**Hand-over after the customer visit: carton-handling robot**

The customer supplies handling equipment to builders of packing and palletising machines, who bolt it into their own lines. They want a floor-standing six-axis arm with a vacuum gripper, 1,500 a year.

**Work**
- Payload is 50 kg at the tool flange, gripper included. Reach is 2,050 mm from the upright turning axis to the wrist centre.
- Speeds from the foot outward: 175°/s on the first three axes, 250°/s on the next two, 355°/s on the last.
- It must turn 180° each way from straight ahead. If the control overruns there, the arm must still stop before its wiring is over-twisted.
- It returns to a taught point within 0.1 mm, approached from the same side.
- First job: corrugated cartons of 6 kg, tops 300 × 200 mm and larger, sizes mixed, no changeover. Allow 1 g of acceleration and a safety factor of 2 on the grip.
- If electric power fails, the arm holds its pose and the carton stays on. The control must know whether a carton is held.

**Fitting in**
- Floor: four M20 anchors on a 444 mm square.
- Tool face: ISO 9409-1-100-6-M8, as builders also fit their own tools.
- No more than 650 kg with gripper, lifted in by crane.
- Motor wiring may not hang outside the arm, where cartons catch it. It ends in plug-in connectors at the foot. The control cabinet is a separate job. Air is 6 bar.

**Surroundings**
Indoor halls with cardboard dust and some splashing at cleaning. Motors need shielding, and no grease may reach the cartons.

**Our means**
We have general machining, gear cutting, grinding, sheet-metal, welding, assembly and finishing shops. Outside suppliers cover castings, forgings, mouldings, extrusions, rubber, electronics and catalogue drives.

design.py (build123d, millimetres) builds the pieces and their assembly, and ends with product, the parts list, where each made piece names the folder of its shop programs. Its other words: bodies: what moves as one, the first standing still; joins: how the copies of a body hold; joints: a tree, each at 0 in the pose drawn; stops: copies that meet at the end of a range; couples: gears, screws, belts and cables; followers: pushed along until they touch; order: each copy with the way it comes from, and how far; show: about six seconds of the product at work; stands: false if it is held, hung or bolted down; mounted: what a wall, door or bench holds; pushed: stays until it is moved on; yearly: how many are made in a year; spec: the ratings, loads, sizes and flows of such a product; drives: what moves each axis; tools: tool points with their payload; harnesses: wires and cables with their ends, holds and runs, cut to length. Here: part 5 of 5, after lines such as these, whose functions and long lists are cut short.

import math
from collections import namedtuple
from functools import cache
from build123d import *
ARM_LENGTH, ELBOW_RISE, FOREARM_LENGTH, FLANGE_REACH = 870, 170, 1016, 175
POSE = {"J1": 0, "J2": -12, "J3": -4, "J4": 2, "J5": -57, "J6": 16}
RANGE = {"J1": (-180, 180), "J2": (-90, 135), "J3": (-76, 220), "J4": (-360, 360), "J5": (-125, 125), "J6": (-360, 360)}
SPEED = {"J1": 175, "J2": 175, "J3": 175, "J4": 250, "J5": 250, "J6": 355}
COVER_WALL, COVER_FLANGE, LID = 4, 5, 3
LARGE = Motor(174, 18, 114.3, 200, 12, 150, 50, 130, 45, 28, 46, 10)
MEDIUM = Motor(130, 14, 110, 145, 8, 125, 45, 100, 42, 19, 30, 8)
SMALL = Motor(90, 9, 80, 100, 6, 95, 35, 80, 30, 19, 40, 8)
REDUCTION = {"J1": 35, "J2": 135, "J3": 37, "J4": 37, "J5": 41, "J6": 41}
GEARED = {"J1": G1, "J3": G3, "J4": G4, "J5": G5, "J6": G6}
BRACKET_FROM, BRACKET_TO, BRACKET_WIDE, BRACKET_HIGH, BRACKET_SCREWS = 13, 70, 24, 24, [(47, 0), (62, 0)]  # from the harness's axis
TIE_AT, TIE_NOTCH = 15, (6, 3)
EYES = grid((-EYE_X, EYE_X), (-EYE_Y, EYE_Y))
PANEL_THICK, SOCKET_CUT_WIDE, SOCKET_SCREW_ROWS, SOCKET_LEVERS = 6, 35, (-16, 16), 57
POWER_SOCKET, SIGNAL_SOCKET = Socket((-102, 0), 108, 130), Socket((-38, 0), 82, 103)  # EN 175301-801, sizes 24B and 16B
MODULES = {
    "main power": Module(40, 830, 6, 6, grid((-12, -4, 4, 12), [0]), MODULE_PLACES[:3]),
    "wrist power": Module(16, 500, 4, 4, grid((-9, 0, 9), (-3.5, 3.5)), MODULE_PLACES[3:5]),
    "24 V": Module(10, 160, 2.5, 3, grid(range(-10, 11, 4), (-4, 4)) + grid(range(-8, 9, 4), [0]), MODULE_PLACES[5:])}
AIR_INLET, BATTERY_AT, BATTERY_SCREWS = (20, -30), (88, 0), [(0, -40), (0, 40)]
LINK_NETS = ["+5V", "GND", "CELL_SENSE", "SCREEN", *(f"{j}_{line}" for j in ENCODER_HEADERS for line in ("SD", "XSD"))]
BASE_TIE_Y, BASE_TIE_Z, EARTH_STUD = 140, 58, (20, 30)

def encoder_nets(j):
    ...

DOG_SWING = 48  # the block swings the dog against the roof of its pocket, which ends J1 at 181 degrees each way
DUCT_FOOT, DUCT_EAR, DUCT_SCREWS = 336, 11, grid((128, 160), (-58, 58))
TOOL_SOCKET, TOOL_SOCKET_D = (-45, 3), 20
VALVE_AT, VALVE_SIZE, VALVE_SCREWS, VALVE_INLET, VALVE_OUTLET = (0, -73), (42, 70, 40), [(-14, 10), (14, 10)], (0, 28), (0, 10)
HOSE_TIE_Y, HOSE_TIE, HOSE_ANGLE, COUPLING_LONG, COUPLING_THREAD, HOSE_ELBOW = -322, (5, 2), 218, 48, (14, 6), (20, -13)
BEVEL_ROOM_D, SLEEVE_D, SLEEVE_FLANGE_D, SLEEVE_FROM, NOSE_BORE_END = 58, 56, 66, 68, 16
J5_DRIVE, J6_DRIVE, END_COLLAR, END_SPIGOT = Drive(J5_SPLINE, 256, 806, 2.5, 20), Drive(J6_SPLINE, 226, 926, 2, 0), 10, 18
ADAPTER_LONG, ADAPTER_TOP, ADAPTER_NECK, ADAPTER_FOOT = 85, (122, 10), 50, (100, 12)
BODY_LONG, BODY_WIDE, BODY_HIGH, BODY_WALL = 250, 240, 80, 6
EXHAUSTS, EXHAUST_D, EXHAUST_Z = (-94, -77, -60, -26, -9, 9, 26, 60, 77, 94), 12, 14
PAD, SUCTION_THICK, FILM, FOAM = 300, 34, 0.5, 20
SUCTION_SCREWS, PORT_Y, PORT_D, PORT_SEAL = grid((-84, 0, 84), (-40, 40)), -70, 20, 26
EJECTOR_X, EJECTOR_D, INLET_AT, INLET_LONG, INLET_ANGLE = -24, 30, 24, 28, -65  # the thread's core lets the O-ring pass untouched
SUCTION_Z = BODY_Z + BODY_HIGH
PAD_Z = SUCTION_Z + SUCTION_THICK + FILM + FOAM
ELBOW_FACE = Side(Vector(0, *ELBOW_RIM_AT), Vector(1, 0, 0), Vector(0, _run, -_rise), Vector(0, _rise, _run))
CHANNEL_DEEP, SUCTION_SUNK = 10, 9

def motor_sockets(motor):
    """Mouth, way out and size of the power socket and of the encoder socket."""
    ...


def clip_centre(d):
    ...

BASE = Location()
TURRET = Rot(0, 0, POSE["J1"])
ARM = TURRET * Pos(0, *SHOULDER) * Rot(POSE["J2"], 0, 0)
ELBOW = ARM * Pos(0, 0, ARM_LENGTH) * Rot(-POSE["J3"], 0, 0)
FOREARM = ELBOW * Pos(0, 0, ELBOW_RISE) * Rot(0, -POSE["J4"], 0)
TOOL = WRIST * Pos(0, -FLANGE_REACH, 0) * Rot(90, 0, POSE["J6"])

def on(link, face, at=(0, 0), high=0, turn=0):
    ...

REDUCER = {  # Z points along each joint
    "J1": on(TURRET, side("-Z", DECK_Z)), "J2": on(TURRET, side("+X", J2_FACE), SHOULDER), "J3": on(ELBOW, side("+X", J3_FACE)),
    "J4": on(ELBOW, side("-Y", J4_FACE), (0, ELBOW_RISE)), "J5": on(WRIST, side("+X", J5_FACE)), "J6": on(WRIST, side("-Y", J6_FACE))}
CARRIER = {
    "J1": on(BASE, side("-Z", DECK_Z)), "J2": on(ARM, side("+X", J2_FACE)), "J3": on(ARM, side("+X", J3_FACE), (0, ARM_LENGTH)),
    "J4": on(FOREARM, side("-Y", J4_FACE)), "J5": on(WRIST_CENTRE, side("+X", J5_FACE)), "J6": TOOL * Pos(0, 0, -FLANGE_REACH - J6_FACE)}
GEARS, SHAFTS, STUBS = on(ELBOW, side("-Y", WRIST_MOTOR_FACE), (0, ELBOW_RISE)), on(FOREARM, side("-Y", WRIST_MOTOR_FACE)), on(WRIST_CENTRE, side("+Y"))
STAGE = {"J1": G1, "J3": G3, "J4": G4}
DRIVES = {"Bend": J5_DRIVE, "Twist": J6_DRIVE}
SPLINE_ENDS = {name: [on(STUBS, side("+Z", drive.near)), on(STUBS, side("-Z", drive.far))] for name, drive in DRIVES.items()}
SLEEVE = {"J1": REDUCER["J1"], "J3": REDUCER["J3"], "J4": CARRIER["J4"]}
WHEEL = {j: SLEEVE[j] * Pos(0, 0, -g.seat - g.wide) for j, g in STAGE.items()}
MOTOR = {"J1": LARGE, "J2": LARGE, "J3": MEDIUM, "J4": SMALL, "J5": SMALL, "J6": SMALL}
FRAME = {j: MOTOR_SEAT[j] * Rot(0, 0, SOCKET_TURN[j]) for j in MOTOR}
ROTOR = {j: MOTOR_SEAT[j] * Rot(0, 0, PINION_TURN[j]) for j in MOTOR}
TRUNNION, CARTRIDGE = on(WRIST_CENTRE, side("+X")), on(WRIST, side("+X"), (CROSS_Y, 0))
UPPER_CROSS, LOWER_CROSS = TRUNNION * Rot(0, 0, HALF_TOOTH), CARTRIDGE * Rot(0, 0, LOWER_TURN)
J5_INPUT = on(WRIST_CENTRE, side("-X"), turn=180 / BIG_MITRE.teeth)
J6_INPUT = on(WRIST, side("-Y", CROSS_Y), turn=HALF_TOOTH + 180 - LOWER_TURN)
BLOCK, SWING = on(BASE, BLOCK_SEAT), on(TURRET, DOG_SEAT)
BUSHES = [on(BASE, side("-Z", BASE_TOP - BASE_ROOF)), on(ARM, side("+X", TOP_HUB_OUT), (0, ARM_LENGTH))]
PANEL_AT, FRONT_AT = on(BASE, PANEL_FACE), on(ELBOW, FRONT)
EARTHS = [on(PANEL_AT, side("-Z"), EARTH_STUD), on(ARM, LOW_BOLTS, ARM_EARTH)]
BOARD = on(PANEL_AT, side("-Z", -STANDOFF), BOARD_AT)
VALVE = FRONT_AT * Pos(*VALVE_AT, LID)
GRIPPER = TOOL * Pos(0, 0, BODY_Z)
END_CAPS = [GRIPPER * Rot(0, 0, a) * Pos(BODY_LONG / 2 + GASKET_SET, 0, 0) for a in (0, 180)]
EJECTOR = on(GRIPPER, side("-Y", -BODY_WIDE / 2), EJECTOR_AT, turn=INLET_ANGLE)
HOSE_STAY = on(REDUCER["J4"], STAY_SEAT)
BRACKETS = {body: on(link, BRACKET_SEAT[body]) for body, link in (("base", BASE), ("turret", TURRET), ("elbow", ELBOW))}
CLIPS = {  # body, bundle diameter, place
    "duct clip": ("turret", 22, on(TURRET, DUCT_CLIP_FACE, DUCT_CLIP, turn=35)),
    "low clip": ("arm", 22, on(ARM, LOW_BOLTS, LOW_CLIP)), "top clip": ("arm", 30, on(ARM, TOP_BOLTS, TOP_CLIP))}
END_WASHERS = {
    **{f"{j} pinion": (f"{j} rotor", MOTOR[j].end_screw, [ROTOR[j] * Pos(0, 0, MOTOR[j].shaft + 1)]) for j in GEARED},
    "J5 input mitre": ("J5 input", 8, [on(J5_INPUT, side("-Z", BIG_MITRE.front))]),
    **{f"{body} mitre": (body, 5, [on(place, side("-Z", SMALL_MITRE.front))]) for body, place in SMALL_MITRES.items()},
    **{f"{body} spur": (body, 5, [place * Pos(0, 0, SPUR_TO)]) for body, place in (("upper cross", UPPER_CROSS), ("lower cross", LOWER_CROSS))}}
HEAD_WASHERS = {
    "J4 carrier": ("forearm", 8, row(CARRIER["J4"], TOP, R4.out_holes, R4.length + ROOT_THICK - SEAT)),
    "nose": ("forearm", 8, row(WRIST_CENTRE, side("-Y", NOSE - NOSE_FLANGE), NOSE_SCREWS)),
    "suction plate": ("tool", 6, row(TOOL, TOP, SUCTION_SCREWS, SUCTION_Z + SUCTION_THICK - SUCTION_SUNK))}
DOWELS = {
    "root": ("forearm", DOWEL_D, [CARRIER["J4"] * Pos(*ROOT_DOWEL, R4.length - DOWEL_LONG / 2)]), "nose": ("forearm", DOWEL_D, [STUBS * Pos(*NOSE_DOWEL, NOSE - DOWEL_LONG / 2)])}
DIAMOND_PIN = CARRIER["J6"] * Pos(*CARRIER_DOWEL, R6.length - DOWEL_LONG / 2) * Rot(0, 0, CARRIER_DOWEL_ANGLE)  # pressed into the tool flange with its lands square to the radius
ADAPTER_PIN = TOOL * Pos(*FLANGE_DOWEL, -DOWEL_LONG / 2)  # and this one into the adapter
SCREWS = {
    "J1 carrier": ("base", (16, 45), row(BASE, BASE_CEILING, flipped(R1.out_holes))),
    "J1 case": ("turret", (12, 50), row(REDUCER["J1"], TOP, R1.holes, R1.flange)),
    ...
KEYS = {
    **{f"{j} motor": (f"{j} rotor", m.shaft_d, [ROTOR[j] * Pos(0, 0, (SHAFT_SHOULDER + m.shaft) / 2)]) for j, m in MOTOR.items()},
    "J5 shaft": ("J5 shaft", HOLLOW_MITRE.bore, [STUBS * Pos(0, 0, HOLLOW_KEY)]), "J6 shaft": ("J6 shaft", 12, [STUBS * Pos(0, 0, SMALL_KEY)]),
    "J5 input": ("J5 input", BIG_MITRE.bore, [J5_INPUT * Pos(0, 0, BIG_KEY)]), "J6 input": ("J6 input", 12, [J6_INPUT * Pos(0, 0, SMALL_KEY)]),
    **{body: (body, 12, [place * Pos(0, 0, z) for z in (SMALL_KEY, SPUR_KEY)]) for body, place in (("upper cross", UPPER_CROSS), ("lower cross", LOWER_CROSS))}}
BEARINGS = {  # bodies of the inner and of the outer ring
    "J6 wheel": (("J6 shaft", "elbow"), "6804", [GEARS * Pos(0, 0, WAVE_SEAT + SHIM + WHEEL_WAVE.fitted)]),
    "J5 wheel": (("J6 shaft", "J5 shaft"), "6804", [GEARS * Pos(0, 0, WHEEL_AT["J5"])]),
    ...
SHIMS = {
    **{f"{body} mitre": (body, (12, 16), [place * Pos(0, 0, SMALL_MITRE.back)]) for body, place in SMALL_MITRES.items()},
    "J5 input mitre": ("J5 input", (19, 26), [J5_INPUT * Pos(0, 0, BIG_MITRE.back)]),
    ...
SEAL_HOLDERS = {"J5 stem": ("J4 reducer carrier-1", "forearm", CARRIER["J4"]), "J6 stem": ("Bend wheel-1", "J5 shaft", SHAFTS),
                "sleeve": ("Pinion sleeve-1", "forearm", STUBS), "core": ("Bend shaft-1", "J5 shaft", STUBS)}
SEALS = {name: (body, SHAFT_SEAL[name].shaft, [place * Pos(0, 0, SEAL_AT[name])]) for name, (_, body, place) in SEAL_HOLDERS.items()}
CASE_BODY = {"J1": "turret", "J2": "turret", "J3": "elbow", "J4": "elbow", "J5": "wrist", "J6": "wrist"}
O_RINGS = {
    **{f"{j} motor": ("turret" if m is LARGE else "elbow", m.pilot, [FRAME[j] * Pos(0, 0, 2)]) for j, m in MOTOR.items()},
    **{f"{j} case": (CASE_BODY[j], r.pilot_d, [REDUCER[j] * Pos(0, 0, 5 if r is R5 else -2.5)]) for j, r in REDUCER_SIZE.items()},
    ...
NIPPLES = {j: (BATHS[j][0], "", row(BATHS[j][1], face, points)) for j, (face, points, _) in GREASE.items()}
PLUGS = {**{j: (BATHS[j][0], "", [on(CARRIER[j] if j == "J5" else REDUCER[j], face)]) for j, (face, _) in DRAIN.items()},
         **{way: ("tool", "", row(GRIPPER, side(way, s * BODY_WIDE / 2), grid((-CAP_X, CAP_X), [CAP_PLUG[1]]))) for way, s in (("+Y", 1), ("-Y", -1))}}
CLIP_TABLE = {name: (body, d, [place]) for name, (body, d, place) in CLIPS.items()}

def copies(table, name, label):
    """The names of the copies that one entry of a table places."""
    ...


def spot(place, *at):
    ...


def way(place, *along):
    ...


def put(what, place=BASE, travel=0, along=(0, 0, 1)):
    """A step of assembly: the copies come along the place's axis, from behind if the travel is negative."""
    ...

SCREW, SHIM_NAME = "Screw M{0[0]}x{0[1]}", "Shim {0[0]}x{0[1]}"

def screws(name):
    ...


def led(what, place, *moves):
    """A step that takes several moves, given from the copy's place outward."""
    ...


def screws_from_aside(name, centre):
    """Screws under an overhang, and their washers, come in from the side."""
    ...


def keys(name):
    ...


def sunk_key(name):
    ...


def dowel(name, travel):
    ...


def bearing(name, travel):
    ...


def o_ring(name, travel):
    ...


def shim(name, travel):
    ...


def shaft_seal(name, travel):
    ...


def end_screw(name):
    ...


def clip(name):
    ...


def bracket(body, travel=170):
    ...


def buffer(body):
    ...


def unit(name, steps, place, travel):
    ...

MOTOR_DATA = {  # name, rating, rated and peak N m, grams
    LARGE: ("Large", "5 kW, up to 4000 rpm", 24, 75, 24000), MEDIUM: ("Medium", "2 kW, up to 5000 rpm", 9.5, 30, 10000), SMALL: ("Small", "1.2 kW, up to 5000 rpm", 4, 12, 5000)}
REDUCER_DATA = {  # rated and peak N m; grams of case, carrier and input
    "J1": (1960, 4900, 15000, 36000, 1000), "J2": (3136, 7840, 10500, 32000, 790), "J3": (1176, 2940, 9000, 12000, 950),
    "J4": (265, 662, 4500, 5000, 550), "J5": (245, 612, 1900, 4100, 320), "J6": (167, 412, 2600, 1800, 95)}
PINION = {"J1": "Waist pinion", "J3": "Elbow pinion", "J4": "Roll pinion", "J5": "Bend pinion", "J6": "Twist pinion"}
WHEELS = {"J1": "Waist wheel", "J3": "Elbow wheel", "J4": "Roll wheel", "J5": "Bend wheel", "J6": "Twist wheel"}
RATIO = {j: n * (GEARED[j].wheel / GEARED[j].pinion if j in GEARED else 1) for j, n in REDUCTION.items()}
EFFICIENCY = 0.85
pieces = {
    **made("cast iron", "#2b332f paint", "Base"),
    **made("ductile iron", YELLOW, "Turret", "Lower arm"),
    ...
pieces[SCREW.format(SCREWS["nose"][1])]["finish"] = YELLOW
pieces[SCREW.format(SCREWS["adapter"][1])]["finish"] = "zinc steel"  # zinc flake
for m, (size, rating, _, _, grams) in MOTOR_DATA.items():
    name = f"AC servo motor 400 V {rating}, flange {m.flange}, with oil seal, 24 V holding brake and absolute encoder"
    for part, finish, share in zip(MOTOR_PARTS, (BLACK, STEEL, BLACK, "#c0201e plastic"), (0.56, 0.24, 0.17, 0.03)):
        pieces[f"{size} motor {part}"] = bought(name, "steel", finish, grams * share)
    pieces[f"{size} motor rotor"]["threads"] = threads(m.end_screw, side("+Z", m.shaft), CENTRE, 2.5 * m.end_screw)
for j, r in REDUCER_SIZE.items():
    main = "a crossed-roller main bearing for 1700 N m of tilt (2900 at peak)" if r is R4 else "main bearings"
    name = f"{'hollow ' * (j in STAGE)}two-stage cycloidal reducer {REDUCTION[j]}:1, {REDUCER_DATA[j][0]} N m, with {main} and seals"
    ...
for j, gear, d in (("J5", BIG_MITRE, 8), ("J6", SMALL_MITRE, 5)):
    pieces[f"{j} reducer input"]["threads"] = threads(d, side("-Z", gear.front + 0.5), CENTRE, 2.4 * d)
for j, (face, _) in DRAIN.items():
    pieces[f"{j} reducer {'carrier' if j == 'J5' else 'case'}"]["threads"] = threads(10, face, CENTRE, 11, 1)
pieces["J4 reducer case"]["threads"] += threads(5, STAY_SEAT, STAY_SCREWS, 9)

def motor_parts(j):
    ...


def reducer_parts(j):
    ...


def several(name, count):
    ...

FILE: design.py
bodies = {
    "base": ["Base-1"],
    "turret": ["Turret-1", "J1 reducer case-1", "J2 reducer case-1", "Lip seal-1", "Shoulder cover-1", "Waist cover-1", "Cable duct-1", "Duct lid-1", "Duct bush-1", "Pivot screw-1", "Stop bush-1", "Stop sleeve-1", "Cable bracket-2"],
    "stop dog": ["Stop dog-1"],
    "arm": ["Lower arm-1", "J2 reducer carrier-1", "J3 reducer carrier-1", "Cable pipe-2", "Cable bush-2", "Earth stud-2", "Hub cover-1", "Arm hatch-1", "Arm top lid-1"],
    "elbow": ["Elbow housing-1", "J3 reducer case-1", "J4 reducer case-1", "Lip seal-2", "Elbow cover-1", "Elbow lid-1", "Front plate-1", "Tool connector-1", "Connector nut-1", "Solenoid valve-1", "Cable bracket-3",
              "Wave washer-1", "Stop bush-2", "Stop sleeve-2", "Hose stay-1", "Hose coupling-1", "Hose elbow-1"],
    "forearm": ["Forearm-1", "J4 reducer carrier-1", "Wrist nose-1", "Pinion sleeve-1", "J5 reducer carrier-1", "Trunnion-1", "Hose tie-1", "Sleeve wave washer-1"],
    "wrist": ["Wrist housing-1", "J5 reducer case-1", "J6 reducer case-1", "Bearing cartridge-1", "Wrist seal-1", "Wrist gasket-1", "Wrist lid-1"],
    "tool": ["Tool flange-1", "Diamond pin-1", "J6 reducer carrier-1", "Tool adapter-1", "Diamond pin 8-1", "Slotted plate-1", "Gripper body-1", *several("End cap", 2), "Suction plate-1", "Restrictor sheet-1", "Foam pad-1", "Ejector-1",
             *several("Cap gasket", 2)],
    **{f"{j} rotor": [motor_parts(j)[1], f"{PINION.get(j, 'J2 reducer input')}-1"] for j in MOTOR},
    **{f"{j} input": [f"{j} reducer input-1", f"{WHEELS[j]}-1"] for j in STAGE},
    "J5 input": ["J5 reducer input-1", "Large mitre gear-1"],
    "J5 shaft": ["Bend wheel-1", "Bend drive tube-1", *several("Bend spline end", 2), "Bend shaft-1", "Hollow mitre gear-1", "Circlip-1"],
    "J6 input": ["J6 reducer input-1", "Small mitre gear-4"],
    "lower cross": ["Cross shaft-2", "Wrist spur gear-2", "Small mitre gear-3"],
    "upper cross": ["Cross shaft-1", "Wrist spur gear-1", "Small mitre gear-2"],
    "J6 shaft": ["Twist wheel-1", "Bore cap-1", "Twist drive tube-1", *several("Twist spline end", 2), "Twist shaft-1", "Small mitre gear-1"]}
for j, m in MOTOR.items():
    bodies["turret" if m is LARGE else "elbow"] += [copy for copy in motor_parts(j) if "rotor" not in copy]
for table, label in ((SCREWS, SCREW), (END_WASHERS, "Washer M{}"), (HEAD_WASHERS, "Plain washer M{}"), (DOWELS, "Dowel pin {}"), (KEYS, "Key for {}"), (SHIMS, SHIM_NAME), (SEALS, "Shaft seal {}"),
                     (O_RINGS, "O-ring {}"), (CLIP_TABLE, "Cable clip {}"), (NIPPLES, "Grease nipple"), (PLUGS, "Screw plug")):
    for name, (body, _, _) in table.items():
        bodies[body] += copies(table, name, label)
for name, (pair, _, _) in BEARINGS.items():
    for body, part in zip(pair, ("inner", "outer")):
        bodies[body] += copies(BEARINGS, name, "Bearing {} " + part)


def hinge(name, carrier, body, place, **more):
    return {"name": name, "type": "hinge", "on": carrier, "moves": body, "at": spot(place, 0, 0, 0), "axis": way(place, 0, 0, 1), **more}


LINKS = ["base", "turret", "arm", "elbow", "forearm", "wrist", "tool"]
SENSE = {"J1": -1, "J2": 1, "J3": -1, "J4": 1, "J5": -1, "J6": 1}
joints = [
    *(hinge(j, LINKS[k], LINKS[k + 1], REDUCER[j] * Rot(90 - 90 * SENSE[j], 0, 0), range=[end - POSE[j] for end in RANGE[j]]) for k, j in enumerate(MOTOR)),
    *(hinge(f"{j} rotor", "turret" if m is LARGE else "elbow", f"{j} rotor", ROTOR[j]) for j, m in MOTOR.items()),
    *(hinge(f"{j} input", CASE_BODY[j], f"{j} input", SLEEVE[j]) for j in STAGE),
    hinge("J5 input", "wrist", "J5 input", J5_INPUT), hinge("J5 shaft", "forearm", "J5 shaft", STUBS),
    hinge("J6 input", "wrist", "J6 input", J6_INPUT), hinge("lower cross", "wrist", "lower cross", LOWER_CROSS),
    hinge("upper cross", "forearm", "upper cross", UPPER_CROSS), hinge("J6 shaft", "forearm", "J6 shaft", STUBS),
    hinge("stop dog", "turret", "stop dog", SWING, range=[-DOG_SWING, DOG_SWING], holds_by="load")]
# The J5 train also turns with J4, and the J6 train with J4 and J5, which the motors make up for; here each follows its own axis only
couples = [
    *({"follows": "J2 rotor" if j == "J2" else f"{j} input", "drive": j, "ratio": -n - 1 if j == "J5" else n, "between": [f"{j} reducer input-1", f"{j} reducer carrier-1"], "unit": True} for j, n in REDUCTION.items()),
    *({"follows": f"{j} rotor", "drive": f"{j} input", "ratio": -g.wheel / g.pinion, "between": [f"{PINION[j]}-1", f"{WHEELS[j]}-1"]} for j, g in STAGE.items()),
    {"follows": "J5 shaft", "drive": "J5 input", "ratio": -REDUCTION["J5"] / (REDUCTION["J5"] + 1), "between": ["Hollow mitre gear-1", "Large mitre gear-1"]},  # the pair is 1:1, with its two angles taken from different links
    {"follows": "lower cross", "drive": "J6 input", "ratio": -1, "between": ["Small mitre gear-3", "Small mitre gear-4"]},
    {"follows": "upper cross", "drive": "lower cross", "ratio": -1, "between": ["Wrist spur gear-1", "Wrist spur gear-2"]},
    {"follows": "J6 shaft", "drive": "upper cross", "ratio": -1, "between": ["Small mitre gear-1", "Small mitre gear-2"]},
    *({"follows": f"{j} rotor", "drive": f"{j} shaft", "ratio": GEARED[j].wheel / GEARED[j].pinion, "between": [f"{PINION[j]}-1", f"{WHEELS[j]}-1"]} for j in ("J5", "J6"))]
drives = [{"joint": j, "by": motor_parts(j)[:2], "rated": round(min(MOTOR_DATA[m][2] * RATIO[j] * EFFICIENCY, REDUCER_DATA[j][0])),
           "peak": round(min(MOTOR_DATA[m][3] * RATIO[j] * EFFICIENCY, REDUCER_DATA[j][1])), "speed": SPEED[j], "brake": True,
           **{"J5": {"with": "J4"}, "J6": {"with": "J5"}}.get(j, {})} for j, m in MOTOR.items()]


def motor_steps(j):
    gear = [put(f"{PINION[j]}-1", ROTOR[j], 60), *end_screw(f"{j} pinion")] if j in GEARED else [put("J2 reducer input-1", ROTOR[j], 60), screws("J2 input gear")]
    return [*unit(f"{j} motor", [put(motor_parts(j)), o_ring(f"{j} motor", 60), keys(f"{j} motor"), *gear], FRAME[j], -330), screws(f"{j} motor")]


def reducer_steps(j, *more):
    wheel = [put(f"{WHEELS[j]}-1", WHEEL[j], -30), screws(f"{j} wheel")] if j in STAGE else []
    travel = -130 if j == "J5" else 130
    face_seal = [o_ring(f"{j} carrier", 20)] if f"{j} carrier" in O_RINGS else []
    parts = reducer_parts(j)[:2] if j == "J2" else reducer_parts(j)
    return [*unit(f"{j} reducer", [put(parts), o_ring(f"{j} case", -travel), *face_seal, *wheel, *more], REDUCER[j], travel), screws(f"{j} case")]


def cross_steps(body, holder, number, place, fastening):
    shaft = unit(f"{body} shaft", [put(f"Cross shaft-{number}"), bearing(f"{body} spur", 30), put(copies(KEYS, body, "Key for {}")[1], place, 12, (1, 0, 0))], place, 80)
    steps = [put(holder), bearing(f"{body} mitre", -20), shim(body, 20), *shaft, shim(f"{body} mitre", -25), sunk_key(body), put(f"Small mitre gear-{number + 1}", place, -25), *end_screw(f"{body} mitre")]
    return [*unit(body, steps, place, 100), screws(fastening)]


def drive_steps(name, travel):
    ends = [put(copy, place, -END_SPIGOT - 2) for copy, place in zip(several(f"{name} spline end", 2), SPLINE_ENDS[name])]
    return unit(f"{name} drive", [put(f"{name} drive tube-1"), *ends], GEARS, travel)


def port_steps(j):
    return [put(copies(table, j, label), table[j][2][0], 12) for table, label in ((NIPPLES, "Grease nipple"), (PLUGS, "Screw plug"))]


wrist_steps = [
    put("Wrist nose-1"),
    *unit("pinion cartridge", [
        put("Pinion sleeve-1"), o_ring(f"sleeve {SLEEVE_D}", -200), o_ring(f"sleeve {SLEEVE_FLANGE_D}", 20),
        shaft_seal("sleeve", -25), bearing("sleeve front", -20), put("Sleeve wave washer-1", STUBS, 30), bearing("sleeve back", 30),
        *unit("bend shaft", [put("Bend shaft-1"), bearing("core front", -30), shaft_seal("core", 100)], STUBS, 250),
        shim("J5 shaft mitre", -50), keys("J5 shaft"), put("Hollow mitre gear-1", STUBS, -50), shim("snap ring", -15), put("Circlip-1", STUBS, -15),
        *unit("twist shaft", [put("Twist shaft-1"), bearing("core back", -200)], STUBS, 280),
        shim("J6 shaft mitre", -25), sunk_key("J6 shaft"), put("Small mitre gear-1", STUBS, -25), *end_screw("J6 shaft mitre")], STUBS, 260),
    put("Wrist housing-1", REDUCER["J6"], 180), put("Wrist seal-1", TRUNNION, 60), bearing("support", 50),
    *cross_steps("upper cross", "Trunnion-1", 1, UPPER_CROSS, "trunnion"),
    *reducer_steps("J5", shim("J5 input mitre", -30), sunk_key("J5 input"), put("Large mitre gear-1", J5_INPUT, -30), *end_screw("J5 input mitre")), screws("J5 carrier"), *port_steps("J5"),
    *cross_steps("lower cross", "Bearing cartridge-1", 2, LOWER_CROSS, "cartridge"),
    put("Wrist spur gear-1", UPPER_CROSS, 30), *end_screw("upper cross spur"), put("Wrist spur gear-2", LOWER_CROSS, 30), *end_screw("lower cross spur"),
    *reducer_steps("J6", shim("J6 input mitre", -25), sunk_key("J6 input"), put("Small mitre gear-4", J6_INPUT, -25), *end_screw("J6 input mitre")), *port_steps("J6"),
    put("Wrist gasket-1", TRUNNION, 20), put("Wrist lid-1", TRUNNION, 20), screws("wrist lid"), *unit("flange", [put("Tool flange-1"), put("Diamond pin-1", DIAMOND_PIN, -20)], TOOL, 20), screws("J6 carrier")]
order = [
    *unit("pedestal", [put("Turret-1"), put("Lip seal-1", BASE, -70), *reducer_steps("J1"), put("Cable pipe-1", BASE, -170),
                       *unit("foot", [put("Base-1"), put(several("Eye bolt", len(EYES)), BASE, 30), put("Stop block-1", BLOCK, 20), screws("stop block")], BASE, -30),
                       screws("J1 carrier"), put("Cable bush-1", BUSHES[0], 20), *bracket("base"), put("Harness tray-1", BASE, -20), screws("tray")], BASE, 0),
    *motor_steps("J1"), *port_steps("J1"), *bracket("turret", 30), put("Stop dog-1", SWING, 30), put("Pivot screw-1", SWING, 70),
    *buffer("turret"), screws("cheek"),
    *reducer_steps("J2"), *motor_steps("J2"), *port_steps("J2"), put("Lower arm-1", CARRIER["J2"], 80), screws("J2 carrier"), *clip("low clip"), *clip("top clip"),

    put("Hub cover-1", CARRIER["J2"], 30), screws("hub cover"), put("Cable duct-1", REDUCER["J2"], 120), *(led(copy, BASE, (0, 0, 28), (0, math.copysign(20, y), 0), (232 - x, 0, 0), (0, math.copysign(300, y), 0)) for copy, (x, y) in zip(copies(SCREWS, "duct", SCREW), DUCT_SCREWS)),
    put("Duct bush-1", REDUCER["J2"], 80), *clip("duct clip"),
    put("Cable pipe-2", CARRIER["J3"], -60), put("Cable bush-2", BUSHES[1], 70),
    *unit("elbow", [
        put("Elbow housing-1"), put("Lip seal-2", REDUCER["J3"], 70), *reducer_steps("J3"), *buffer("elbow"), *bracket("elbow"), *motor_steps("J3"),
        shim("wheels", 100), put("Wave washer-1", GEARS, 100), bearing("J6 wheel", 100), *unit("twist wheel", [put("Twist wheel-1"), put("Bore cap-1", GEARS, -10)], GEARS, 100),
        *unit("bend wheel", [put("Bend wheel-1"), shaft_seal("J6 stem", -20), bearing("J5 wheel", -15)], GEARS, 130), bearing("J4 wheel", 130),
        *reducer_steps("J4"), shaft_seal("J5 stem", 25), bearing("J5 stem", 20), *motor_steps("J4"), *motor_steps("J5"), *motor_steps("J6"), *port_steps("J3"), *port_steps("J4")], REDUCER["J3"], -200),
    screws("J3 carrier"), *drive_steps("Twist", 180), *drive_steps("Bend", 600),
    *unit("forearm", [put("Forearm-1"), dowel("root", -20), dowel("nose", -20)], GEARS, 590), *screws_from_aside("J4 carrier", FOREARM),
    shim("sleeve", -50), *unit("wrist", wrist_steps, GEARS, 80), *screws_from_aside("nose", FOREARM), put("Earth stud-2", EARTHS[1], 200),
    *unit("panel", [put("Connector panel-1"), put(["Power socket-1", "Panel socket-1", "Battery box-1", "Air bulkhead-1"], PANEL_AT, 30), screws("sockets"), put("Earth stud-1", PANEL_AT, -15),
                    put(several("Standoff", 4), BOARD, 10), put("Encoder board-1", BOARD, 10), screws("board")], PANEL_AT, 60), screws("panel"),
    *unit("front plate", [put("Front plate-1"), put("Tool connector-1", FRONT_AT, 30), put("Connector nut-1", FRONT_AT, -20)], FRONT_AT, 30), screws("front plate"),
    put("Solenoid valve-1", VALVE, 40), screws("valve"),
    put("Waist cover-1", BASE, 270), screws("waist cover"), put("Shoulder cover-1", REDUCER["J2"], -280), screws("shoulder cover"), put("Duct lid-1", REDUCER["J2"], 20), screws("duct lid"),
    put(["Arm hatch-1", "Arm top lid-1"], CARRIER["J2"], 20), screws("arm lids"), put("Elbow lid-1", REDUCER["J3"], -20), screws("elbow lid"), put("Elbow cover-1", on(ELBOW, ELBOW_FACE), 160), screws("elbow cover"),
    *unit("adapter", [put("Tool adapter-1"), put("Diamond pin 8-1", ADAPTER_PIN, -20)], TOOL, 20),
    put(copies(SCREWS, "adapter", SCREW), TOOL, ADAPTER_LONG + 20), put("Slotted plate-1", TOOL, 20), screws("slotted plate"),
    *unit("gripper", [
        put("Gripper body-1"), *unit("ejector", [put("Ejector-1"), o_ring("ejector", -110)], EJECTOR, 190),
        *(step for k, cap in enumerate(END_CAPS, 1) for step in (put(f"Cap gasket-{k}", cap, 20, (1, 0, 0)), put(f"End cap-{k}", cap, 20, (1, 0, 0)), screws(f"end cap {k}"))),
        *(put(copies(PLUGS, w, "Screw plug"), PLUGS[w][2][0], 12) for w in ("+Y", "-Y")),
        o_ring("suction ports", 10), put("Suction plate-1", TOOL, 20), put(copies(HEAD_WASHERS, "suction plate", "Plain washer M{}"), TOOL, 20), screws("suction plate"), put("Restrictor sheet-1", TOOL, 20), put("Foam pad-1", TOOL, 20)], TOOL, 30), screws("hangers"),
    {"put": ["Hose tie-1"], "in_place": "tied"}, *unit("hose stay", [put("Hose stay-1"), put("Hose coupling-1", HOSE_STAY, 20), put("Hose elbow-1", HOSE_STAY, -20)], HOSE_STAY, 40), screws("hose stay")]

# ---- Wiring
# Rails, all from the controller's cabinet, whose two-channel stop circuit opens the motor contactors and lets the brakes close:
#   motors    400 V three-phase from the six-axis amplifier: J1 and J2 14 A, J3 7 A, J4 to J6 4 A; power socket, arm harness, M23 and M17 plugs
#             J1 to J3, which peak at 27, 40 and 17 A, have a 40 A module each; J4 to J6, which peak under 10 A, share the two 16 A modules
#   brakes    24 V from the amplifier's brake outputs, 1 A each at most; the power socket's 10 A module, and the same plugs
#   encoders  5 V, 0.15 A each, and a serial pair each; signal socket, signal link, encoder board, screened cables, M12 plugs
#   screens   each drain wire to the board, and from there through its standoffs to the earthed panel and through the signal socket to the cabinet
#   back-up   6 V from the cells on the panel, under 1 mA; cell lead, then fuse and diode on the encoder board
#   valve     24 V, 0.13 A, from a robot output, shuts the air off; the same module, arm harness, tool connector, valve lead
#   gripper   24 V, 0.1 A, from a second output to the vent valve; 24 V, 0.03 A, to the vacuum switch, and an input from it; the same way, then the gripper lead
#             Without current the ejector runs and the vent stays shut; without air its non-return valve slows the loss of vacuum, and the switch stops the robot.
#   earth     a core each to the panel, the lower arm and every motor; turret and elbow are bonded by their motors' flanges
#   air       6 bar from the bulkhead; arm harness, valve, valve tube, coupling, gripper hose, ejector
PHASE_WIRE = {LARGE: (4, 14, "M23 6"), MEDIUM: (1.5, 7, "M23 6"), SMALL: (0.75, 4, "M17 6")}  # mm2, amps, plug
ENCODER_COLOURS = ("red", "black", "orange", "grey", "blue", "white", "screen")
TOOL_CORES = {"valve": "white", "0V": "violet", "vent": "pink", "vacuum": "grey", "+24V": "orange"}
WRIST_PLUG_EXIT = {"J4": (-1, 0, 0), "J5": (-1, 0, 0), "J6": (0, 0, -1)}


def end(copy, kind, place, at, out, **more):
    return {"on": copy, "by": kind, "at": spot(place, *at), "out": way(place, *out), **more}


def motor_end(j, socket, kind):
    at, out, _ = motor_sockets(MOTOR[j])[socket]
    angled = {"exit": way(ELBOW, *WRIST_PLUG_EXIT[j])} if j in WRIST_PLUG_EXIT else {}
    return end(motor_parts(j)[3], kind, FRAME[j], at, out, keyed="by its length and a numbered sleeve", **angled)


def socket_end(copy, at, amps, mm2):
    return end("Connector panel-1", "heavy-duty", PANEL_AT, (*at, PANEL_THICK - 12), (0, 0, -1), drawn=copy, amps=amps, mm2=mm2, keyed="by coding pins", fitted_in_place=True)


def module_end(module):
    u, v = POWER_SOCKET.at
    return socket_end("Power socket-1", (u, v + sum(module.places) / len(module.places)), module.amps, module.mm2)


def tied(body, bundle_d):
    return {"tie": f"Cable bracket-{list(BRACKETS).index(body) + 1}", "at": spot(BRACKETS[body], BRACKET_FROM - bundle_d / 2, 0, TIE_AT), "along": way(BRACKETS[body], 0, 0, 1)}


def clipped(name):
    _, d, place = CLIPS[name]
    return {"by": copies(CLIP_TABLE, name, "Cable clip {}")[0], "at": spot(place, *clip_centre(d)), "along": way(place, 0, 1, 0)}


def past(link, *points):
    return [spot(link, *p) for p in points]


def covered(cover, *via):
    return {"via": list(via), "cover": cover}


def motor_runs(fork, j, power, encoder, *points):
    return [covered("sleeve", fork, power, *past(ELBOW, *points), f"{j} motor"), [fork, encoder, *past(ELBOW, *points), f"{j} encoder"]]


def motor_wires(k, j):
    mm2, amps, _ = PHASE_WIRE[MOTOR[j]]
    cores = [(f"{j} U", f"{mm2} mm2 brown", amps), (f"{j} V", f"{mm2} mm2 black", amps), (f"{j} W", f"{mm2} mm2 grey", amps), ("PE", f"{mm2} mm2 green-yellow", 0),
             (f"{j} brake +", "0.5 mm2 red", 1), (f"{j} brake -", "0.5 mm2 blue", 1)]
    module = "wrist power" if MOTOR[j] is SMALL else "main power"
    contacts = [f"{module}.{4 * (k % 3) + n}" for n in (1, 2, 3, 4)] + [f"24 V.{2 * k + n}" for n in (1, 2)]
    return [[net, contact, f"{j} motor.{pin}", wire + " flex 600 V", load] for pin, (contact, (net, wire, load)) in enumerate(zip(contacts, cores), 1)]


HOSE_LOOP = past(ELBOW, (-202, -334, -72), (-186, -354, -218), (-106, -389, -330), (8, -444, -366), (116, -520, -327), (168, -614, -236), (168, -742, -113), (110, -893, -48))
# Over J1 and J3 the cores lie loose and greased in a wide sleeve, untwisted at the middle of the range, so that the whole free length shares the turn: under 180 degrees a metre.
# J1's length lies in a wide loop on the base's tray.
BASE_LOOP = past(BASE, (45, 85, 52), (115, 45, 46), (135, -40, 42), (70, -125, 40), (-40, -135, 40), (-110, -70, 40), (-75, -5, 48), (0, 0, 125), (0, 0, 260))
harnesses = [
    {"name": "Arm", "after": "@wrist",
     "ends": {
         **{name: module_end(module) for name, module in MODULES.items()},
         "earth": end("Earth stud-1", "ring M6", PANEL_AT, (*EARTH_STUD, 0), (0, -1, 0), row=way(PANEL_AT, 0, 0, -1)),
         "arm earth": end("Earth stud-2", "ring M6", EARTHS[1], (0, 0, 0), (0, 1, 0.25), row=way(EARTHS[1], 0, 0, 1)),
         "air": end("Air bulkhead-1", "fitting", PANEL_AT, (*AIR_INLET, PANEL_THICK - 18), (0, 0, -1)),
         "valve": end("Solenoid valve-1", "fitting", VALVE, (*VALVE_INLET, -22), (0, 0, -1)),
         "tool": end("Tool connector-1", "solder", FRONT_AT, (*TOOL_SOCKET, -12), (0, 0, -1), row=way(FRONT_AT, 1, 0, 0), pitch=4),
         **{f"{j} header": {"board": "Encoder board-1", "ref": j, "keyed": "by a numbered sleeve"} for j in MOTOR},
         **{f"{j} motor": motor_end(j, 0, PHASE_WIRE[m][2]) for j, m in MOTOR.items()},
         **{f"{j} encoder": motor_end(j, 1, "M12 8") for j in MOTOR}},
     "holds": {
         "base": tied("base", 29), "deck": tied("turret", 32), "elbow": tied("elbow", 22), **{name: clipped(name) for name in ("duct clip", "low clip")},
         "J1 fork": {"at": spot(TURRET, -170, 85, 380), "along": way(TURRET, 0, 1, 0)},
         "J2 fork": {"at": spot(TURRET, -72, -80, 416), "along": way(TURRET, 0, -1, 0)},
         "wrist fork": {"at": spot(ELBOW, -162, 80, 88), "along": way(ELBOW, 0, 1, 0)}},
     "runs": [
         covered("ties", "main power", 215, "base"), covered("ties", "wrist power", 225, "base"), covered("ties", "24 V", 235, "base"),
         ["main power", 160, "earth"], ["air", 195, "base"], *([f"{j} header", 200 if j < "J4" else 215, "base"] for j in MOTOR),
         covered("sleeve", "base", 1050, *BASE_LOOP, "deck"),
         covered("sleeve", "deck", 275, *past(TURRET, (-50, 0, 410), (-130, 0, 385), (-165, 47, 378)), "J1 fork"),
         covered("sleeve", "deck", 180, *past(TURRET, (-30, 8, 408), (-70, -25, 412)), "J2 fork"),
         *motor_runs("J1 fork", "J1", 160, 160), *motor_runs("J2 fork", "J2", 120, 160),
         covered("sleeve", "deck", 372, *past(TURRET, (48, 0, 404), (125, 0, 372), (240, 5, 366), (284, 12, 398)), "duct clip"),
         covered("sleeve", "duct clip", 455, *past(TURRET, (290, -90, 520), (250, -148, 555)), *past(ARM, (200, 0, -5), (166, 0, 55)), "low clip"),
         ["low clip", 240, *past(ARM, (166, -26, 202), (166, -48, 160), (162, -34, 60)), "arm earth"],
         # The top clip only guides the bundle, so that J3's twist spreads down the arm.
         covered("sleeve", "low clip", 1095, *past(ARM, (175, 0, 350), (190, 0, 600)), clipped("top clip")["at"], *past(ARM, (205, 0, 830), (170, 0, ARM_LENGTH), (60, 0, ARM_LENGTH)), "elbow"),
         covered("ties", "elbow", 190, *past(ELBOW, (-212, -12, 25), (-186, 12, 62)), "wrist fork"),
         ["elbow", 325, *past(ELBOW, (-213, -30, -5), (-178, -62, -15), (-45, -55, -42)), "valve"],
         covered("sleeve", "elbow", 290, *past(ELBOW, (-207, -30, 5), (-167, -70, 5), (-55, -80, 3)), "tool"),
         *motor_runs("wrist fork", "J3", 220, 270, (-125, 150, 80), (-65, 178, 45)), *motor_runs("wrist fork", "J4", 150, 140),
         *motor_runs("wrist fork", "J5", 220, 210, (-135, 135, 130), (-115, 150, 185)), *motor_runs("wrist fork", "J6", 355, 370, (-110, 150, 84), (10, 155, 86))],
     "wires": [
         *(wire for k, j in enumerate(MOTOR) for wire in motor_wires(k, j)),
         *([net, f"24 V.{2 * len(MOTOR) + pin}", f"tool.{pin}", f"0.5 mm2 {colour} flex 600 V", 0.25] for pin, (net, colour) in enumerate(TOOL_CORES.items(), 1)),
         ["PE", "main power.PE1", "earth.1", "4 mm2 green-yellow flex"], ["PE", "24 V.PE2", "arm earth.1", "1.5 mm2 green-yellow flex"]],
     "cables": [
         *({"kind": "6x0.14 screened twisted-pair robot cable", "d": 5, "from": f"{j} header", "to": f"{j} encoder",
            "cores": [[net, str(pin), str(pin), colour, 0.15] for pin, (net, colour) in enumerate(zip(encoder_nets(j), ENCODER_COLOURS), 1)]} for j in MOTOR),
         {"kind": "PU hose 6x4", "d": 6, "from": "air", "to": "valve"}]},
    {"name": "Signal link", "after": "Encoder board-1",
     "ends": {"socket": socket_end("Panel socket-1", SIGNAL_SOCKET.at, 10, 2.5), "board": {"board": "Encoder board-1", "ref": "J7"}},
     "runs": [{"via": ["socket", 160, *past(PANEL_AT, (-45, -20, -45), (0, -5, -62)), "board"], "cover": "twisted"}],
     "wires": [[net, f"socket.{pin}", f"board.{pin}", "AWG24 " + {"+5V": "red", "GND": "black"}.get(net, "white"), 0.9 if net in ("+5V", "GND") else 0.02] for pin, net in enumerate(LINK_NETS, 1)]},
    {"name": "Cell lead", "after": "Encoder board-1",
     "ends": {"cells": end("Battery box-1", "lead", PANEL_AT, (*BATTERY_AT, -2), (0, 0, -1), row=way(PANEL_AT, 1, 0, 0), pitch=3), "board": {"board": "Encoder board-1", "ref": "J8"}},
     "runs": [["cells", 105, *past(BOARD, (0, -30, -10), (-8, -50, 0), (-10, -46, 22)), "board"]],
     "wires": [["+6V", "cells.1", "board.1", "AWG24 red", 0.01], ["GND", "cells.2", "board.2", "AWG24 black", 0.01]]},
    {"name": "Valve tube",
     "ends": {"valve": end("Solenoid valve-1", "fitting", VALVE, (VALVE_OUTLET[0], VALVE_SIZE[1] / 2 + 10, VALVE_OUTLET[1]), (0, 1, 0)),
              "elbow": end("Hose elbow-1", "fitting", HOSE_STAY, (0, -HOSE_ELBOW[0], HOSE_ELBOW[1]), (0, -1, 0))},
     "runs": [["valve", 270, *past(ELBOW, (8, -165, 12), (8, -230, 40), (-14, -295, 76)), "elbow"]],
     "cables": [{"kind": "blue PU hose 8x5", "d": 8, "from": "valve", "to": "elbow"}]},
    # The gripper's lead shares the hose's sleeve, and its M8 plug sits on the ejector beside the hose's fitting; here they have one end
    {"name": "Tool",
     "ends": {"plug": end("Front plate-1", "M12 5", FRONT_AT, (*TOOL_SOCKET, LID + 30), (0, 0, 1), drawn="Tool connector-1"),
              "valve": end("Solenoid valve-1", "lead", VALVE, (7, -VALVE_SIZE[1] / 2, 30), (0, -1, 0)),
              "coupling": end("Hose coupling-1", "fitting", HOSE_STAY, (0, 0, COUPLING_LONG), (0, 0, 1)),
              "ejector": end("Ejector-1", "fitting", EJECTOR, (INLET_LONG, 0, INLET_AT), (1, 0, 0))},
     "holds": {"fork": {"at": spot(HOSE_STAY, 0, 0, COUPLING_LONG + 20), "along": way(HOSE_STAY, 0, 0, 1)}},
     "runs": [["plug", 425, *past(ELBOW, (-21, -230, -32), (7, -275, -102), (14, -230, -187), (8, -165, -155)), "valve"],
              ["plug", 260, *past(HOSE_STAY, (-127, -68, 33), (-72, -10, 16), (-22, 0, 22)), "fork"], ["coupling", 20, "fork"],
              covered("sleeve", "fork", 1500, *HOSE_LOOP, "ejector")],
     "cables": [{"kind": "white 2x0.34 cable", "d": 5, "from": "plug", "to": "valve", "cores": [["valve", "1", "1", "brown", 0.13], ["0V", "2", "2", "blue", 0.13]]},
                {"kind": "black 4x0.14 robot cable", "d": 3.5, "from": "plug", "to": "ejector",
                 "cores": [["+24V", "5", "1", "brown", 0.03], ["vent", "3", "2", "white", 0.1], ["0V", "2", "3", "blue", 0.13], ["vacuum", "4", "4", "black", 0.01]]},
                {"kind": "black PU hose 12x8", "d": 12, "from": "coupling", "to": "ejector"}]}]

product = {
    "name": "Six-axis handling robot, 50 kg, with area vacuum gripper",
    "yearly": 1500,
    "pieces": pieces, "bodies": bodies, "joints": joints, "couples": couples, "drives": drives, "order": order, "harnesses": harnesses,
    "joins": [["Lip seal-1", "Turret-1", "press"], ["Lip seal-2", "Elbow housing-1", "press"], ["Wrist seal-1", "Wrist housing-1", "press"],
              ["Cable bush-1", "Base-1", "press"], ["Cable bush-2", "Lower arm-1", "press"], ["Duct bush-1", "Cable duct-1", "press"],
              ["Stop sleeve-1", "Stop bush-1", "press"], ["Stop sleeve-2", "Stop bush-2", "press"],
              ["Bearing 6812 outer-1", "Wrist housing-1", "press"], ["Bearing NKIB5901 outer-1", "Bend shaft-1", "press"], ["Bearing 6802 inner-1", "Twist shaft-1", "press"],
              [*copies(BEARINGS, "J5 stem", "Bearing {} outer"), "J4 reducer carrier-1", "press"], ["Bore cap-1", "Twist wheel-1", "press"],
              *([*copies(SEALS, name, "Shaft seal {}"), holder, "press"] for name, (holder, _, _) in SEAL_HOLDERS.items()),
              *([*copies(DOWELS, name, "Dowel pin {}"), "Forearm-1", "press"] for name in DOWELS),
              ["Diamond pin-1", "Tool flange-1", "press"], ["Diamond pin 8-1", "Tool adapter-1", "press"],
              *([copy, f"{name} drive tube-1", "weld"] for name in DRIVES for copy in several(f"{name} spline end", 2)),
              ["Bearing 6812 inner-1", "Trunnion-1", "glue"], ["Restrictor sheet-1", "Suction plate-1", "glue"], ["Foam pad-1", "Restrictor sheet-1", "glue"], ["Hose tie-1", "Forearm-1", "tie"]],
    "followers": [{"joint": "stop dog", "between": ["Stop dog-1", "Stop block-1"], "pushed": True}],  # it also falls back by its weight
    "stops": [{"joint": "stop dog", "at": s * DOG_SWING, "between": ["Stop dog-1", "Turret-1"]} for s in (-1, 1)],
    "tools": [{"on": "Tool flange-1", "at": spot(TOOL, 0, 0, PAD_Z), "payload_kg": 35}],  # 50 kg at the flange, of which the gripper takes 15
    "stands": False, "mounted": ["Base-1"],
    "show": [
        {"move": {"J1": 0, "J2": 42, "J3": 14, "J4": -2, "J5": -13, "J6": -16}, "seconds": 1.2},
        {"move": {"J2": 57, "J3": 14, "J5": 2}, "seconds": 0.7},
        {"move": {"J2": 22, "J3": 14, "J5": -33}, "seconds": 0.9},
        {"move": {"J1": 100, "J4": 25, "J6": 74}, "seconds": 1.2},
        {"move": {"J2": 67, "J3": 19, "J4": -2, "J5": 7}, "seconds": 0.9},
        {"move": {"J1": -85, "J2": 0, "J3": 20, "J4": -40, "J5": 30, "J6": 0}, "seconds": 1.6},
        {"move": {"J1": 0, "J3": 0, "J4": 0, "J5": 0}, "seconds": 1}],
    "spec": {"grams": 575000,  # 560 kg of arm and 15 kg of gripper
             "mates": [["Tool flange-1", "PCD 100"]],
             # The suction side, 0.6 bar under the atmosphere; the ejector's 6 bar supply runs in the hoses
             "flows": [{"of": "air", "bar": 0.6, "in": spot(TOOL, 0, PORT_Y, SUCTION_Z + SUCTION_THICK - CHANNEL_DEEP / 2), "out": spot(GRIPPER, EXHAUSTS[4], BODY_WIDE / 2 - 2, EXHAUST_Z), "bore": 5}]},
}
